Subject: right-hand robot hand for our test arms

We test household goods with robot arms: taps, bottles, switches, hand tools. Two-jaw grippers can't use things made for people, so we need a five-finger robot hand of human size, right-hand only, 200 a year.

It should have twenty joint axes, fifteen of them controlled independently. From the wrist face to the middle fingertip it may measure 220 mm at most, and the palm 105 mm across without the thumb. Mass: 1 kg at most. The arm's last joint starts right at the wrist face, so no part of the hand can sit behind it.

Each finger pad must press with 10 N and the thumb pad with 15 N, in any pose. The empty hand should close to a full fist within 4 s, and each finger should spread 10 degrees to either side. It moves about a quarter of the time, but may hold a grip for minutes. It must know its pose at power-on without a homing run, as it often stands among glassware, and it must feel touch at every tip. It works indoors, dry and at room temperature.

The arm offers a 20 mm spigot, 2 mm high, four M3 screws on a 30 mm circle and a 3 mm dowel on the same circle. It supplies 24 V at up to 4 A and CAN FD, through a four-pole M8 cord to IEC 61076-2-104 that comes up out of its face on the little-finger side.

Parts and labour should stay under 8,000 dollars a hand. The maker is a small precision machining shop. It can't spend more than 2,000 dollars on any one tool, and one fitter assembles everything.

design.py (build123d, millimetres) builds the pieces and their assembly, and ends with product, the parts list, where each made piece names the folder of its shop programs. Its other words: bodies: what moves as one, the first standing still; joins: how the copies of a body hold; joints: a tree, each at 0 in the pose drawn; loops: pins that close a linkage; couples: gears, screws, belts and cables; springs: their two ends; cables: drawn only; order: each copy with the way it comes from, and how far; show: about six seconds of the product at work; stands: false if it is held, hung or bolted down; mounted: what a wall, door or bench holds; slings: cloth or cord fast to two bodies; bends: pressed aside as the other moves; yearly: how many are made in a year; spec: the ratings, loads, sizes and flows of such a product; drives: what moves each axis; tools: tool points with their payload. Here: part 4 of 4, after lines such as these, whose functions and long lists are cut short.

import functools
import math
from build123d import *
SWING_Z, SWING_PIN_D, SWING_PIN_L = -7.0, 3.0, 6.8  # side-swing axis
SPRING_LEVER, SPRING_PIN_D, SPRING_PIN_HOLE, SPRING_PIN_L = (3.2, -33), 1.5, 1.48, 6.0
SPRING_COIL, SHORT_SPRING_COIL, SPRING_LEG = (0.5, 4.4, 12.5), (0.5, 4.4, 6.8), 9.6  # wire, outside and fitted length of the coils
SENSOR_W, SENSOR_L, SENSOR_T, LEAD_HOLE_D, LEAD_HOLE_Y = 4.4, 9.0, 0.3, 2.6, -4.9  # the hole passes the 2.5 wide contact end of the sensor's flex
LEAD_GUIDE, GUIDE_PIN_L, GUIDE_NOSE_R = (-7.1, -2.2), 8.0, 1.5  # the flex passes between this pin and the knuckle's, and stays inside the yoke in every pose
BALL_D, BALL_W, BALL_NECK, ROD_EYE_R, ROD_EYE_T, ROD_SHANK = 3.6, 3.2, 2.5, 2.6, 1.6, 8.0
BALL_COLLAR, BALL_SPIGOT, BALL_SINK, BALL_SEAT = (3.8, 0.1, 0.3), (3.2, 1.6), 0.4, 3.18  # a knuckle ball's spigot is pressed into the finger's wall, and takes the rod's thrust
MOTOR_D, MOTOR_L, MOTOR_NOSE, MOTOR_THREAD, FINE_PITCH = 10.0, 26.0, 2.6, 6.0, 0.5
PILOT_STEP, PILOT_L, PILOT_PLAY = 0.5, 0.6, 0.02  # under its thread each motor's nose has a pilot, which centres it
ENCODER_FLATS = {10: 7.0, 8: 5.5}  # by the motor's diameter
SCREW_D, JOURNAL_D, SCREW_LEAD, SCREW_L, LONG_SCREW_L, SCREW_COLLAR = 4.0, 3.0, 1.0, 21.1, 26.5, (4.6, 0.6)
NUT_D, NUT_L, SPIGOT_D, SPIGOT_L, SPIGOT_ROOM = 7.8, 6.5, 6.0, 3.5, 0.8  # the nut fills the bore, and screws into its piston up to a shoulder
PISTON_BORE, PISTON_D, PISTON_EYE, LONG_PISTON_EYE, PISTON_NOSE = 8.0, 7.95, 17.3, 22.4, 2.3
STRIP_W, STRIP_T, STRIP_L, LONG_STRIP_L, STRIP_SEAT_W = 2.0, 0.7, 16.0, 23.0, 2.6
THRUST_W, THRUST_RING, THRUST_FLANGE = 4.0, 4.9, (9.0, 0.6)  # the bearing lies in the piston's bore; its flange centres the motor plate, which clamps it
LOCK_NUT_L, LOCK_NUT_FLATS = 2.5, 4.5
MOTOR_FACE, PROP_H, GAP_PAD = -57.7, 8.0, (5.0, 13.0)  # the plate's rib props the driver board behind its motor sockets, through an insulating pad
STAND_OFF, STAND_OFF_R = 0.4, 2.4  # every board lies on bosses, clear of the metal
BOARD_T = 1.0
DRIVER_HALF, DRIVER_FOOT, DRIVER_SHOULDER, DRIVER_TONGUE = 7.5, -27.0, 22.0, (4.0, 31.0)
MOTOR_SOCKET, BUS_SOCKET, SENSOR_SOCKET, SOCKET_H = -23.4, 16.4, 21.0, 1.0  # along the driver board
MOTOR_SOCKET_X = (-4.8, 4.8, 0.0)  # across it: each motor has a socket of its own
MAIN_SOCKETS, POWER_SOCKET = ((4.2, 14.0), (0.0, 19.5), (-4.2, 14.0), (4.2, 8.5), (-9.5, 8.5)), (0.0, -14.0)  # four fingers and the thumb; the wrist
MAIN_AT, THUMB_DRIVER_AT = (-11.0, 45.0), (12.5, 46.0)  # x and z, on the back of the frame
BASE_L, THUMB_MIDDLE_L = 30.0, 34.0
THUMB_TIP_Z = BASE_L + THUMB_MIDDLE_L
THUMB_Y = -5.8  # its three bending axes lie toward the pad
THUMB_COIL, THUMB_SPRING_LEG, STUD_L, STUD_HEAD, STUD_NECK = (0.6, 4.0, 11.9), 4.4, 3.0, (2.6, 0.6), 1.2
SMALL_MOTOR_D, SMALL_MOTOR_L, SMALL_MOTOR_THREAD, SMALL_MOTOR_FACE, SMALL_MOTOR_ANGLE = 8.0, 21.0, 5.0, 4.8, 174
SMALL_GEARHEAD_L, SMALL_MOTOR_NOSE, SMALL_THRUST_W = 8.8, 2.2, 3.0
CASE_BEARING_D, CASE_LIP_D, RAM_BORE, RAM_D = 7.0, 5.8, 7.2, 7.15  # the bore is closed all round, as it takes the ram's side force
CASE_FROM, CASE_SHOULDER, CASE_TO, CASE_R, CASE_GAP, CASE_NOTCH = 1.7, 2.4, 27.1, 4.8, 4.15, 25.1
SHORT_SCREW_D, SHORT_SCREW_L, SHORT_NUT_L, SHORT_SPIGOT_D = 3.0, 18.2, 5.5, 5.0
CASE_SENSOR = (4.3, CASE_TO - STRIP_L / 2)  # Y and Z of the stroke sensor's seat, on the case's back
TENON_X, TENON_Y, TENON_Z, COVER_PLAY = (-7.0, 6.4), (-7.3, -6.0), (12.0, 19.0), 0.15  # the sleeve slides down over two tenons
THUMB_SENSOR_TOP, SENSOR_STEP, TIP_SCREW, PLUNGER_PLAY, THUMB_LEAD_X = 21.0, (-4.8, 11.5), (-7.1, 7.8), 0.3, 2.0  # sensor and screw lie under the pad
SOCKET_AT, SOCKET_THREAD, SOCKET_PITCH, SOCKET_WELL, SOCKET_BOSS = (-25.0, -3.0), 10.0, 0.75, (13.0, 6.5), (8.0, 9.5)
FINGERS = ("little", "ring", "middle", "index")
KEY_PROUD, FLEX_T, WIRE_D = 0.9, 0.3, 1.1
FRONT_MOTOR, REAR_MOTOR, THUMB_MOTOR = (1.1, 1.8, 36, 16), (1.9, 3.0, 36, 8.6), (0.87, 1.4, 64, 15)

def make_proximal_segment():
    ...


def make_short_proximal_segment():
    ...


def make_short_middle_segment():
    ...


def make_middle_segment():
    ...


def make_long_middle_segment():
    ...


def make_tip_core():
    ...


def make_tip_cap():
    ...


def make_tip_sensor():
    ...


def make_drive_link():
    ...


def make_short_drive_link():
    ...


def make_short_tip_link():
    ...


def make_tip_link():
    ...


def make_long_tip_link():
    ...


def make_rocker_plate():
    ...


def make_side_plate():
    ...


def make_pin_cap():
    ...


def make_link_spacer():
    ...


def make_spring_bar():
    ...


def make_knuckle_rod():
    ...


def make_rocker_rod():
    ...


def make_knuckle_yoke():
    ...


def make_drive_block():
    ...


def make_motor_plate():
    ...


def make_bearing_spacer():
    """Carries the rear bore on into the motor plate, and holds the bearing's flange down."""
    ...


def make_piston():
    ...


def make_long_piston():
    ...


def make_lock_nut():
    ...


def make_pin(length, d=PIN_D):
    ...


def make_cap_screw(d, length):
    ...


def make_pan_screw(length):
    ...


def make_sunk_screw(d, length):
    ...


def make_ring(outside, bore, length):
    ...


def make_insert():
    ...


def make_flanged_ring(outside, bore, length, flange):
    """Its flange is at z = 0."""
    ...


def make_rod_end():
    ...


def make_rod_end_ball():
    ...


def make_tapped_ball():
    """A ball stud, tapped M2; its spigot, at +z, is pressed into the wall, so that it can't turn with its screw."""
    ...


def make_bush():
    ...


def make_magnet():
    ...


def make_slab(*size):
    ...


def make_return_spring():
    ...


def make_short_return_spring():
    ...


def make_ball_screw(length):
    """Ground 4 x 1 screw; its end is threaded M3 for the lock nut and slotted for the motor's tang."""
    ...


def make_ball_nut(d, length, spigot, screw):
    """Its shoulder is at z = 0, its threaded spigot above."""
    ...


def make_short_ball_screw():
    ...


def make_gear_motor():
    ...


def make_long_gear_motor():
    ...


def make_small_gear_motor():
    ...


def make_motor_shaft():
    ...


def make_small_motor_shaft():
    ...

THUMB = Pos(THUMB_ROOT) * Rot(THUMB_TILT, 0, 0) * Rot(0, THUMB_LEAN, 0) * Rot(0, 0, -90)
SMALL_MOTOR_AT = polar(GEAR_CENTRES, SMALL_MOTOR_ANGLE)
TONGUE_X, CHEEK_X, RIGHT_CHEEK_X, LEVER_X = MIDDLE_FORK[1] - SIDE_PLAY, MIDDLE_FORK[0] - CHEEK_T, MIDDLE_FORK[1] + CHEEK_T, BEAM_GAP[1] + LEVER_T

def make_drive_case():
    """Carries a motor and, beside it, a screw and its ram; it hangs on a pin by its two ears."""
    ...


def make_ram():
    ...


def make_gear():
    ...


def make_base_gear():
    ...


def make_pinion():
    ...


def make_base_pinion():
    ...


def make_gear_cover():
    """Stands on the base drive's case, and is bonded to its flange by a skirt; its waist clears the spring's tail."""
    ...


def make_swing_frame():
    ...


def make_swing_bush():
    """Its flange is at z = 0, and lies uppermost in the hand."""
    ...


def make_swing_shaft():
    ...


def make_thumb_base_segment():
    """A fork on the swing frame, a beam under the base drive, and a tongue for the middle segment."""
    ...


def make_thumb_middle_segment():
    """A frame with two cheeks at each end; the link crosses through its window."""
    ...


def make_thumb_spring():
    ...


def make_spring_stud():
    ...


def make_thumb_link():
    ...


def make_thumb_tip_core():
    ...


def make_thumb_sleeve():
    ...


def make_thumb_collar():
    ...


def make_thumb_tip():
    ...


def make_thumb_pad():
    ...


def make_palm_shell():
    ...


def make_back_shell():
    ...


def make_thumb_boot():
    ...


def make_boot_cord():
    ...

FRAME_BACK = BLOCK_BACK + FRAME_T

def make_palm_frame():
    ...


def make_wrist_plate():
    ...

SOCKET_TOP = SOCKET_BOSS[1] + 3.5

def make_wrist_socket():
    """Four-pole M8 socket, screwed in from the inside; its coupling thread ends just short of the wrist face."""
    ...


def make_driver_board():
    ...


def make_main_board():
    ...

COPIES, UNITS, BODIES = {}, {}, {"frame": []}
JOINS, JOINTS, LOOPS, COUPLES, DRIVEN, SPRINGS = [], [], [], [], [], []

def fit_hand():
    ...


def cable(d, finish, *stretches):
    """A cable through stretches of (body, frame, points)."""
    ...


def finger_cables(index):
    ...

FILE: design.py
def thumb_cables():
    """They cross the middle and base joints at the ends of their pins, and the second of these lies by the opposition axis: so their length stays the same in every pose."""
    here, behind, middle_frame = Location(), FRAME_BACK + BOARD_T + SOCKET_H, THUMB * Pos(0, 0, BASE_L)
    (x, z), (mx, my), tail = THUMB_DRIVER_AT, SMALL_MOTOR_AT, SMALL_MOTOR_FACE + SMALL_MOTOR_L
    foot, pin_end, middle_pin_end = z + DRIVER_FOOT, CHEEK_X - 0.7, TENON_X[0] - 0.7

    def through_frame(level):
        return [(16.0, 3.4, level + 1), (15.7, 6.5, level), (15.6, 13.5, level)]

    def to_socket(k):
        at, level = x - MOTOR_SOCKET_X[k], 15.6 - k
        return "frame", here, [*through_frame(level), ((at + 3 * 15.6) / 4, 16.3, level + 0.2), ((3 * at + 15.6) / 4, 17.8, foot - 2), (at, behind, foot), (at, behind, z + MOTOR_SOCKET)]

    def past_middle(lane):
        return ("thumb middle", middle_frame, [(middle_pin_end, THUMB_Y + lane, 2)]), ("thumb base", THUMB, [(middle_pin_end, THUMB_Y + lane, BASE_L - 2), (pin_end, THUMB_Y + lane, 20), (pin_end, THUMB_Y + lane, 9)])

    def past_base(lane):
        return ("thumb base", THUMB, [(pin_end, THUMB_Y + lane, 1.5)]), ("thumb opposition", THUMB, [(pin_end - 0.4, THUMB_Y + lane, -1.0)]), ("frame", here, [(20.6 + lane, -2.2, 26.2), (18.4 + lane, 1.6, 23)])

    to_sensor = [(0, CASE_SENSOR[0] + 0.4, CASE_TO - 1), (-2.0, 4.7, tail - 0.7), (-5.0, 4.2, tail - 0.6), (mx + 1, my + ENCODER_FLATS[SMALL_MOTOR_D] / 2, tail - 0.8)]
    return [
        *(cable(FLEX_T, FLEX, (f"{name} case", unit, to_sensor)) for name, unit in UNITS.items()),
        cable(FLEX_T, FLEX, ("opposition drive case", UNITS["opposition drive"], [(mx, my + 1, tail), (mx + 0.6, my + 2.4, tail + 1)]), to_socket(0)),
        cable(
            FLEX_T, FLEX, ("base drive case", UNITS["base drive"], [(mx + 1, my, tail), (mx + 2.4, my + 1, tail + 1.4), (-2.6, 3.5, CASE_TO + 0.7), (0.6, 4.2, CASE_TO + 0.7), (3.0, 3.0, CASE_TO + 0.7), (4.2, 1.2, CASE_TO + 0.7)]),
            ("thumb base", THUMB, [(pin_end - 0.4, -2.4, 3.8)]), *past_base(0.6), to_socket(1),
        ),
        cable(
            FLEX_T, FLEX, ("middle drive case", UNITS["middle drive"], [(mx - 2.0, my - 2.2, tail - 1), (mx - 2.9, my - 3.4, tail - 2.0), (mx - 3.0, my - 3.6, 18), (mx - 3.0, my - 3.8, 6)]),
            *past_middle(0), *past_base(0), to_socket(2),
        ),
        cable(
            FLEX_T, BLACK_FLEX, ("thumb tip", THUMB * Pos(0, 0, THUMB_TIP_Z), [(THUMB_LEAD_X, y, w) for y, w in ((SENSOR_STEP[0] - 0.45, THUMB_SENSOR_TOP - SENSOR_L + 0.3), (-5.6, 10.8), (-5.6, 6.0), (-6.5, 4.4), (-7.9, 3.1))]),
            ("thumb middle", middle_frame, [(-0.8, -9.0, 28), (-1.6, -8.9, 21), (-1.8, -9.3, 11), (-4.4, -9.6, 8.4), (middle_pin_end + 0.3, -7.8, 5.6)]), *past_middle(-0.6), *past_base(-0.6),
            ("frame", here, [*through_frame(16.6), (16.4, 16.6, 16.9), (x + 7.6, 17.6, foot - 0.5), (x + 8.3, behind - 0.5, 26), (x + 8.3, behind - 0.5, z + DRIVER_SHOULDER), (x + 3.4, behind, z + SENSOR_SOCKET + 3), (x, behind, z + SENSOR_SOCKET + 1.5)]),
        ),
        cable(FLEX_T, FLEX, ("frame", here, [(MAIN_AT[0] - MAIN_SOCKETS[4][0], behind, MAIN_AT[1] + MAIN_SOCKETS[4][1]), (5, behind + 0.3, 58), (x, behind, z + BUS_SOCKET)])),
    ]


def wrist_cables():
    """From the socket, under the ring finger's rear motor, and up behind it."""
    x, z, behind = MAIN_AT[0] - POWER_SOCKET[0], MAIN_AT[1] + POWER_SOCKET[1], FRAME_BACK + BOARD_T + 0.8
    cables = []
    for colour, pole in (("red", 3), ("black", 1), ("white", -1), ("blue", -3)):
        lane = 0.6 * pole
        arch = [(SOCKET_AT[0] + u, SOCKET_AT[1] + v - lane, SOCKET_TOP + w) for u, v, w in ((0, 0, 0), (0.3, 0, 2), (2, 0.2, 4.8), (5.2, 0.7, 5.4), (8, 1.5, 3.4), (9.8, 2.6, -1.5))]
        start = [*arch, (-12 + lane / 2, 1.8 - lane, 7.4)]
        run = [(-8.2 + lane, 6.4, 6.6), (-8.2 + lane, 12, 7.4), (-8.4 + lane, 15.6, 11.5), (-9.4 + lane, 17.2, 18.5), (x + 0.9 * pole, behind, 22.4), (x + pole, behind, z - 4.2)]
        cables.append(cable(WIRE_D, f"{colour} plastic", ("frame", Location(), start + run)))
    return cables


FLEX, BLACK_FLEX = "#b8741a plastic", "black plastic"
ORDER, TOOLS = fit_hand()


def copies(name, piece):
    return [place * piece for place in COPIES[name]]


if __name__ == "__main__":
    assembly = Compound(children=[
        *copies("Wrist plate", make_wrist_plate()),  # Wrist plate
        *copies("Palm frame", make_palm_frame()),  # Palm frame
        *copies("Drive block", make_drive_block()),  # Drive block
        *copies("Motor plate", make_motor_plate()),  # Motor plate
        *copies("Piston", make_piston()),  # Piston
        *copies("Long piston", make_long_piston()),  # Long piston
        *copies("Bearing spacer", make_bearing_spacer()),  # Bearing spacer
        *copies("Lock nut", make_lock_nut()),  # Lock nut
        *copies("Knuckle rod", make_knuckle_rod()),  # Knuckle rod
        *copies("Rocker rod", make_rocker_rod()),  # Rocker rod
        *copies("Knuckle yoke", make_knuckle_yoke()),  # Knuckle yoke
        *copies("Rocker plate", make_rocker_plate()),  # Rocker plate
        *copies("Drive link", make_drive_link()),  # Drive link
        *copies("Short drive link", make_short_drive_link()),  # Short drive link
        *copies("Tip link", make_tip_link()),  # Tip link
        *copies("Short tip link", make_short_tip_link()),  # Short tip link
        *copies("Long tip link", make_long_tip_link()),  # Long tip link
        *copies("Proximal segment", make_proximal_segment()),  # Proximal segment
        *copies("Short proximal segment", make_short_proximal_segment()),  # Short proximal segment
        *copies("Middle segment", make_middle_segment()),  # Middle segment
        *copies("Short middle segment", make_short_middle_segment()),  # Short middle segment
        *copies("Long middle segment", make_long_middle_segment()),  # Long middle segment
        *copies("Side plate", make_side_plate()),  # Side plate
        *copies("Link spacer", make_link_spacer()),  # Link spacer
        *copies("Pin cap", make_pin_cap()),  # Pin cap
        *copies("Spring bar", make_spring_bar()),  # Spring bar
        *copies("Tip core", make_tip_core()),  # Tip core
        *copies("Tip cap", make_tip_cap()),  # Tip cap
        *copies("Swing shaft", make_swing_shaft()),  # Swing shaft
        *copies("Swing bush", make_swing_bush()),  # Swing bush
        *copies("Swing frame", make_swing_frame()),  # Swing frame
        *copies("Thumb base segment", make_thumb_base_segment()),  # Thumb base segment
        *copies("Thumb middle segment", make_thumb_middle_segment()),  # Thumb middle segment
        *copies("Thumb link", make_thumb_link()),  # Thumb link
        *copies("Thumb tip core", make_thumb_tip_core()),  # Thumb tip core
        *copies("Drive case", make_drive_case()),  # Drive case
        *copies("Ram", make_ram()),  # Ram
        *copies("Gear", make_gear()),  # Gear
        *copies("Pinion", make_pinion()),  # Pinion
        *copies("Base gear", make_base_gear()),  # Base gear
        *copies("Base pinion", make_base_pinion()),  # Base pinion
        *copies("Gear cover", make_gear_cover()),  # Gear cover
        *copies("Thumb sleeve", make_thumb_sleeve()),  # Thumb sleeve
        *copies("Thumb collar", make_thumb_collar()),  # Thumb collar
        *copies("Thumb tip", make_thumb_tip()),  # Thumb tip
        *copies("Thumb pad", make_thumb_pad()),  # Thumb pad
        *copies("Thumb boot", make_thumb_boot()),  # Thumb boot
        *copies("Palm shell", make_palm_shell()),  # Palm shell
        *copies("Back shell", make_back_shell()),  # Back shell
        *copies("Driver board", make_driver_board()),  # Driver board
        *copies("Main board", make_main_board()),  # Main board
        *copies("Pin 2x4", make_pin(4)),  # Pin 2x4
        *copies("Pin 2x5", make_pin(5)),  # Pin 2x5
        *copies("Pin 2x6", make_pin(6)),  # Pin 2x6
        *copies("Pin 2x7", make_pin(7)),  # Pin 2x7
        *copies("Pin 2x8", make_pin(8)),  # Pin 2x8
        *copies("Pin 2x10", make_pin(10)),  # Pin 2x10
        *copies("Pin 2x11", make_pin(11)),  # Pin 2x11
        *copies("Pin 2x12", make_pin(12)),  # Pin 2x12
        *copies("Pin 2x14", make_pin(14)),  # Pin 2x14
        *copies("Swing pin", make_pin(SWING_PIN_L, SWING_PIN_D)),  # Swing pin
        *copies("Spring pin", make_pin(SPRING_PIN_L, SPRING_PIN_D)),  # Spring pin
        *copies("Guide pin", make_pin(GUIDE_PIN_L, SPRING_PIN_D)),  # Guide pin
        *copies("Return spring", make_return_spring()),  # Return spring
        *copies("Short return spring", make_short_return_spring()),  # Short return spring
        *copies("Thumb spring", make_thumb_spring()),  # Thumb spring
        *copies("Spring stud", make_spring_stud()),  # Spring stud
        *copies("Boot cord", make_boot_cord()),  # Boot cord
        *copies("Cap screw M2x6", make_cap_screw(2, 6)),  # Cap screw M2x6
        *copies("Cap screw M2x8", make_cap_screw(2, 8)),  # Cap screw M2x8
        *copies("Cap screw M2x10", make_cap_screw(2, 10)),  # Cap screw M2x10
        *copies("Cap screw M2x20", make_cap_screw(2, 20)),  # Cap screw M2x20
        *copies("Pan screw M2x3", make_pan_screw(3)),  # Pan screw M2x3
        *copies("Pan screw M2x4", make_pan_screw(4)),  # Pan screw M2x4
        *copies("Sunk screw M2x5", make_sunk_screw(2, 5)),  # Sunk screw M2x5
        *copies("Sunk screw M2x6", make_sunk_screw(2, 6)),  # Sunk screw M2x6
        *copies("Sunk screw M3x10", make_sunk_screw(3, 10)),  # Sunk screw M3x10
        *copies("Bush", make_bush()),  # Bush
        *copies("Insert", make_insert()),  # Insert
        *copies("Rod end", make_rod_end()),  # Rod end
        *copies("Rod end ball", make_rod_end_ball()),  # Rod end ball
        *copies("Knuckle rod end", make_rod_end()),  # Knuckle rod end
        *copies("Tapped ball", make_tapped_ball()),  # Tapped ball
        *copies("Ball screw", make_ball_screw(SCREW_L)),  # Ball screw
        *copies("Long ball screw", make_ball_screw(LONG_SCREW_L)),  # Long ball screw
        *copies("Ball nut", make_ball_nut(NUT_D, NUT_L, SPIGOT_D, SCREW_D)),  # Ball nut
        *copies("Rear ball nut", make_ball_nut(NUT_D, NUT_L, SPIGOT_D, SCREW_D)),  # Rear ball nut
        *copies("Short ball screw", make_short_ball_screw()),  # Short ball screw
        *copies("Short ball nut", make_ball_nut(RAM_D, SHORT_NUT_L, SHORT_SPIGOT_D, SHORT_SCREW_D)),  # Short ball nut
        *copies("Thrust bearing", make_flanged_ring(PISTON_BORE, THRUST_RING + 0.04, THRUST_W, THRUST_FLANGE)),  # Thrust bearing
        *copies("Thrust bearing ring", make_ring(THRUST_RING, JOURNAL_D, THRUST_W)),  # Thrust bearing ring
        *copies("Small thrust bearing", make_ring(CASE_BEARING_D, THRUST_RING + 0.04, SMALL_THRUST_W)),  # Small thrust bearing
        *copies("Small thrust bearing ring", make_ring(THRUST_RING, JOURNAL_D, SMALL_THRUST_W)),  # Small thrust bearing ring
        *copies("Long gear motor", make_long_gear_motor()),  # Long gear motor
        *copies("Long motor shaft", make_motor_shaft()),  # Long motor shaft
        *copies("Gear motor", make_gear_motor()),  # Gear motor
        *copies("Motor shaft", make_motor_shaft()),  # Motor shaft
        *copies("Small gear motor", make_small_gear_motor()),  # Small gear motor
        *copies("Small motor shaft", make_small_motor_shaft()),  # Small motor shaft
        *copies("Tip sensor", make_tip_sensor()),  # Tip sensor
        *copies("Stroke sensor", make_slab(STRIP_W, STRIP_L, STRIP_T)),  # Stroke sensor
        *copies("Long stroke sensor", make_slab(STRIP_W, LONG_STRIP_L, STRIP_T)),  # Long stroke sensor
        *copies("Magnet", make_magnet()),  # Magnet
        *copies("Gap pad", make_slab(*GAP_PAD, STAND_OFF)),  # Gap pad
        *copies("Wrist socket", make_wrist_socket()),  # Wrist socket
    ])

ALLOY, BRONZE = "aluminium 7075-T6", "phosphor bronze"
STAINLESS, FREE_STAINLESS, HARD_STAINLESS, SPRING_STEEL = "stainless steel 304", "stainless steel 303", "stainless steel 420", "spring steel"
MADE = {
    "Wrist plate": {"material": ALLOY, "finish": "black anodised"},
    "Palm frame": {"material": ALLOY, "finish": "black anodised"},
    "Drive block": {"material": ALLOY, "finish": "aluminium"},
    "Motor plate": {"material": ALLOY, "finish": "aluminium"},
    "Piston": {"material": BRONZE, "finish": "bronze"},
    "Long piston": {"material": BRONZE, "finish": "bronze"},
    "Bearing spacer": {"material": FREE_STAINLESS, "finish": "stainless steel"},
    "Lock nut": {"material": FREE_STAINLESS, "finish": "stainless steel"},
    "Knuckle rod": {"material": FREE_STAINLESS, "finish": "stainless steel"},
    "Rocker rod": {"material": FREE_STAINLESS, "finish": "stainless steel"},
    "Knuckle yoke": {"material": BRONZE, "finish": "nickel"},
    "Rocker plate": {"material": BRONZE, "finish": "nickel"},
    "Drive link": {"material": SPRING_STEEL, "finish": "blackened steel"},
    "Short drive link": {"material": SPRING_STEEL, "finish": "blackened steel"},
    "Tip link": {"material": SPRING_STEEL, "finish": "blackened steel"},
    "Short tip link": {"material": SPRING_STEEL, "finish": "blackened steel"},
    "Long tip link": {"material": SPRING_STEEL, "finish": "blackened steel"},

    "Proximal segment": {"material": ALLOY, "finish": "aluminium"},
    "Short proximal segment": {"material": ALLOY, "finish": "aluminium"},
    "Middle segment": {"material": ALLOY, "finish": "aluminium"},
    "Short middle segment": {"material": ALLOY, "finish": "aluminium"},
    "Long middle segment": {"material": ALLOY, "finish": "aluminium"},
    "Side plate": {"material": STAINLESS, "finish": "chrome"},
    "Link spacer": {"material": FREE_STAINLESS, "finish": "stainless steel"},
    "Pin cap": {"material": FREE_STAINLESS, "finish": "chrome"},
    "Spring bar": {"material": FREE_STAINLESS, "finish": "stainless steel"},
    "Tip core": {"material": ALLOY, "finish": "black anodised"},
    "Tip cap": {"material": "rubber NBR", "finish": "black rubber"},
    "Swing shaft": {"material": HARD_STAINLESS, "finish": "stainless steel"},
    "Swing bush": {"material": BRONZE, "finish": "bronze"},
    "Swing frame": {"material": ALLOY, "finish": "aluminium"},
    "Thumb base segment": {"material": ALLOY, "finish": "aluminium"},
    "Thumb middle segment": {"material": BRONZE, "finish": "black"},
    "Thumb link": {"material": BRONZE, "finish": "bronze"},
    "Thumb tip core": {"material": ALLOY, "finish": "black anodised"},
    "Drive case": {"material": ALLOY, "finish": "black anodised"},
    "Ram": {"material": BRONZE, "finish": "bronze"},
    "Gear": {"material": "brass C360", "finish": "brass"},
    "Pinion": {"material": "brass C360", "finish": "brass"},
    "Base gear": {"material": "brass C360", "finish": "brass"},
    "Base pinion": {"material": "brass C360", "finish": "brass"},
    "Gear cover": {"material": "resin", "finish": "black plastic"},
    "Thumb sleeve": {"material": "resin", "finish": "black paint"},
    "Thumb collar": {"material": "rubber NBR", "finish": "black rubber"},
    "Thumb tip": {"material": "resin", "finish": "black paint"},
    "Thumb pad": {"material": "rubber NBR", "finish": "#262628 rubber"},
    "Thumb boot": {"material": "silicone", "finish": "#2e2e31 rubber"},
    "Palm shell": {"material": "resin", "finish": "black paint"},
    "Back shell": {"material": "resin", "finish": "black paint"},
    "Driver board": {"material": "FR4", "finish": "green plastic"},
    "Main board": {"material": "FR4", "finish": "green plastic"},
}


def thread(male, d, pitch, start, end):
    return {"male": male, "d": d, "pitch": pitch, "from": list(start), "to": list(end)}


def steel_unit(name, fixed, moving, threads=(None, None)):
    """The two parts of a bought unit, each given as (piece, grams)."""
    return {piece: {"bought": name, "material": "steel", "finish": "steel", "grams": grams, **({"threads": [cut]} if cut else {})} for (piece, grams), cut in zip((fixed, moving), threads)}


def motor_unit(kind, d, watts, figures, grams, nose, nose_l):
    name = f"coreless brushless gear motor {d:g} mm, 12 V {watts} W, {figures[2]}:1 planetary gearhead, absolute encoder"
    return steel_unit(name, (f"{kind}gear motor".capitalize(), grams), (f"{kind}motor shaft".capitalize(), 0.2), (thread(True, nose, FINE_PITCH, (0, 0, PILOT_L), (0, 0, nose_l)), None))


def spring_unit(coil, rate, fitted, grams):
    wire, outside, _ = coil
    return {"bought": f"extension spring {wire} x {outside}, {rate} N/mm, {fitted} N as fitted", "material": SPRING_STEEL, "finish": "blackened steel", "grams": grams, "flexible": True}


def strip_unit(length, grams):
    name = f"absolute linear position sensor {STRIP_W:g} x {length:g}, a row of Hall cells that reads {length - 2:g} mm, 3.3 V, one analogue output, on a branch of its motor's flex"
    return {"bought": name, "material": "epoxy", "finish": "black plastic", "grams": grams}


NUT_SPIGOT, SHORT_NUT_SPIGOT = (thread(True, d, FINE_PITCH, (0, 0, 0), (0, 0, SPIGOT_L)) for d in (SPIGOT_D, SHORT_SPIGOT_D))
SCREW_END, ROD_END_SHANK = thread(True, 3, 0.5, (0, 0, -THRUST_W - LOCK_NUT_L), (0, 0, 0.5 - THRUST_W)), thread(True, 2, 0.4, (0, 0, 3.3), (0, 0, ROD_SHANK))
BOUGHT = {
    # The pins are harder than the bronze and the tempered spring steel that turn on them, and go in with molybdenum grease.
    **{f"Pin 2x{length}": {"bought": f"hardened stainless dowel pin 2 m6 x {length}", "material": HARD_STAINLESS, "finish": "steel", "grams": round(0.024 * length, 2)} for length in (4, 5, 6, 7, 8, 10, 11, 12, 14)},
    "Swing pin": {"bought": "hardened stainless dowel pin 3 m6 x 6.8", "material": HARD_STAINLESS, "finish": "steel", "grams": 0.37},
    "Spring pin": {"bought": "hardened stainless dowel pin 1.5 m6 x 6", "material": HARD_STAINLESS, "finish": "steel", "grams": 0.08},
    "Guide pin": {"bought": "hardened stainless dowel pin 1.5 m6 x 8", "material": HARD_STAINLESS, "finish": "steel", "grams": 0.11},
    "Spring stud": {"bought": "round-head grooved pin 1.5 x 3", "material": "steel", "finish": "steel", "grams": 0.06},
    # Music wire. At a full bend the fingers' springs pull 8 N and the thumb's 14 N: under a third of the wire's strength in the coils, and two fifths in the hooks.
    "Return spring": spring_unit(SPRING_COIL, 0.7, 5, 0.33),
    "Short return spring": spring_unit(SHORT_SPRING_COIL, 1.07, 3.4, 0.23),
    "Thumb spring": spring_unit(THUMB_COIL, 2.1, 7, 0.42),
    "Boot cord": {"bought": "braided polyester cord 0.6", "material": "fabric", "finish": "black fabric", "grams": 0.05, "flexible": True},
    # Every screw goes in with a weak thread locker.
    **{f"Cap screw M2x{length}": {"bought": f"ISO4762 M2x{length}"} for length in (6, 8, 10, 20)},
    **{f"Pan screw M2x{length}": {"bought": f"ISO7045 M2x{length}"} for length in (3, 4)},
    **{f"Sunk screw {size}": {"bought": f"ISO10642 {size}"} for size in ("M2x5", "M2x6", "M3x10")},
    "Bush": {"bought": "solid bronze bush CuSn8, 2 x 3 x 2", "material": BRONZE, "finish": "bronze", "grams": 0.07},
    "Insert": {"bought": "INSERT M2x3"},
    # Rod ends, ball screws, thrust bearings, motors and stroke sensors are smaller than the catalogues' own, and their makers build them to order
    **steel_unit("miniature rod end M2, 2 bore", ("Rod end", 0.3), ("Rod end ball", 0.1), (ROD_END_SHANK, None)),
    **steel_unit("miniature rod end M2, hardened ball stud 3.2, tapped", ("Knuckle rod end", 0.3), ("Tapped ball", 0.17), (ROD_END_SHANK, thread(False, 2, 0.4, (0, 0, BALL_W / 2 + BALL_SPIGOT[1] - BALL_SINK), (0, 0, -BALL_W / 2)))),
    **steel_unit("ground ball screw 4 x 1, 28 long", ("Ball nut", 2.0), ("Ball screw", 2.3), (NUT_SPIGOT, SCREW_END)),
    **steel_unit("ground ball screw 4 x 1, 34 long", ("Rear ball nut", 2.0), ("Long ball screw", 2.8), (NUT_SPIGOT, SCREW_END)),
    **steel_unit("ground ball screw 3 x 1, 25 long", ("Short ball nut", 1.7), ("Short ball screw", 1.3), (SHORT_NUT_SPIGOT, None)),
    # One full row of large balls bears more thrust than two rows of small ones.
    **steel_unit("flanged four-point ball bearing 3 x 8 x 4", ("Thrust bearing", 0.8), ("Thrust bearing ring", 0.3)),
    **steel_unit("four-point ball bearing 3 x 7 x 3", ("Small thrust bearing", 0.35), ("Small thrust bearing ring", 0.2)),
    **motor_unit("", MOTOR_D, 2, FRONT_MOTOR, 15.5, MOTOR_THREAD, MOTOR_NOSE),
    **motor_unit("long ", MOTOR_D, 4, REAR_MOTOR, 18.5, MOTOR_THREAD, MOTOR_NOSE),
    **motor_unit("small ", SMALL_MOTOR_D, 2, THUMB_MOTOR, 8, SMALL_MOTOR_THREAD, SMALL_MOTOR_NOSE),
    "Stroke sensor": strip_unit(STRIP_L, 0.05),
    "Long stroke sensor": strip_unit(LONG_STRIP_L, 0.07),
    "Magnet": {"bought": "neodymium magnet 2 x 0.5", "material": "steel", "finish": "nickel", "grams": 0.01},
    "Gap pad": {"bought": "insulating thermal pad 5 x 13 x 0.4, self-adhesive", "material": "rubber", "finish": "grey rubber", "grams": 0.05},
    "Tip sensor": {"bought": "force-sensing resistor 4.4 x 9, on a flex 0.8 wide whose end fits a 4-way 0.5 mm ZIF socket", "material": "PET", "finish": "black plastic", "grams": 0.1},
    "Wrist socket": {"bought": "M8 panel connector, A-coded, 4 pins, 30 V 4 A, IEC 61076-2-104", "material": "brass", "finish": "nickel", "grams": 4, "threads": [thread(True, SOCKET_THREAD, SOCKET_PITCH, (0, 0, SOCKET_WELL[1]), (0, 0, SOCKET_BOSS[1]))]},
}

UNDER_COLLAR, UNDER_BOOT = ("Thumb pad-1", "Thumb tip-1", "Thumb tip core-1"), ("Thumb base segment-1", "Drive case-2", "Ram-2", "Small gear motor-2", "Stroke sensor-2", "Spring stud-1", "Gear cover-1")


def gesture(seconds, swings=(0, 0, 0, 0), knuckles=(0, 0, 0, 0), middles=(0, 0, 0, 0), thumb=(0, 0, 0)):
    move = {f"{finger} {part}": angle for part, angles in (("swing", swings), ("knuckle", knuckles), ("middle", middles)) for finger, angle in zip(FINGERS, angles)}
    return {"move": move | dict(zip(("thumb opposition", "thumb base", "thumb middle"), thumb)), "seconds": seconds}


product = {
    "name": "Five-finger ball-screw robot hand",
    "yearly": 200,
    "pieces": {**{name: {"folder": name.lower().replace(" ", "_"), **words} for name, words in MADE.items()}, **BOUGHT},
    "bodies": BODIES,
    "joins": JOINS,
    "joints": JOINTS,
    "loops": LOOPS,
    "couples": COUPLES,
    "springs": SPRINGS,
    "drives": DRIVEN,
    "tools": TOOLS,
    # Electrics. 24 V, 4 A at most, and CAN FD come through the M8 socket and a 6.5 A latched plug; the host's stop button cuts the 24 V.
    # Main board: 4 A fuse, a clamp against surges and swapped poles, 3.3 V at 0.6 A for its bridge processor and CAN transceiver.
    # The bridge processor shares the 4 A out among the drivers.
    # Five driver boards, each on a bus flex from the main board (24 V, 1.2 A at most; serial line; address): 12 V at 2 A for three
    # 3-phase bridges that measure their currents, and 3.3 V at 0.6 A for the processor, the encoders and the sensors.
    # Each motor (12 V; at most 0.47 A, a long one 0.79 A, a small one 0.61 A) has a flex and a plug of its own, with 0.9 A of contacts a phase.
    # That flex also serves its absolute encoder, and a branch of it the drive's stroke sensor. Each tip sensor: a flex into a ZIF socket on the same board.
    # Each driver works its windings' temperatures out from their resistance, and lowers the current before they reach 85 C.
    # No brakes or fans: the finger motors' heat goes through plates, blocks and frame to the wrist plate, and out through the shell's open top.
    "cables": [*wrist_cables(), *(one for index in range(len(FINGERS)) for one in finger_cables(index)), *thumb_cables()],
    "order": ORDER,
    "bends": [*(["Thumb collar-1", copy] for copy in UNDER_COLLAR), *(["Thumb boot-1", copy] for copy in UNDER_BOOT)],
    "slings": [["Thumb boot-1", "frame", "thumb middle"]],
    "show": [
        gesture(0.7, swings=(-14, -5, 5, 14), thumb=(-18, -4, 0)),
        gesture(1.4, knuckles=(15, 20, 25, 62), middles=(15, 20, 25, 48), thumb=(12, 0, 20)),
        gesture(1.3, thumb=(26, 8, 44)),
        gesture(1.5, thumb=(-6, -22, 0)),
        gesture(1.5, knuckles=(70, 70, 70, 60), middles=(70, 70, 70, 65), thumb=(-6, -22, 0)),
        gesture(1.5),
    ],
    "stands": False,
    "mounted": ["Wrist plate-1"],
    "spec": {"grams": 900, "volts": 24, "mates": [["Wrist plate-1", "PCD 30"]]},
}
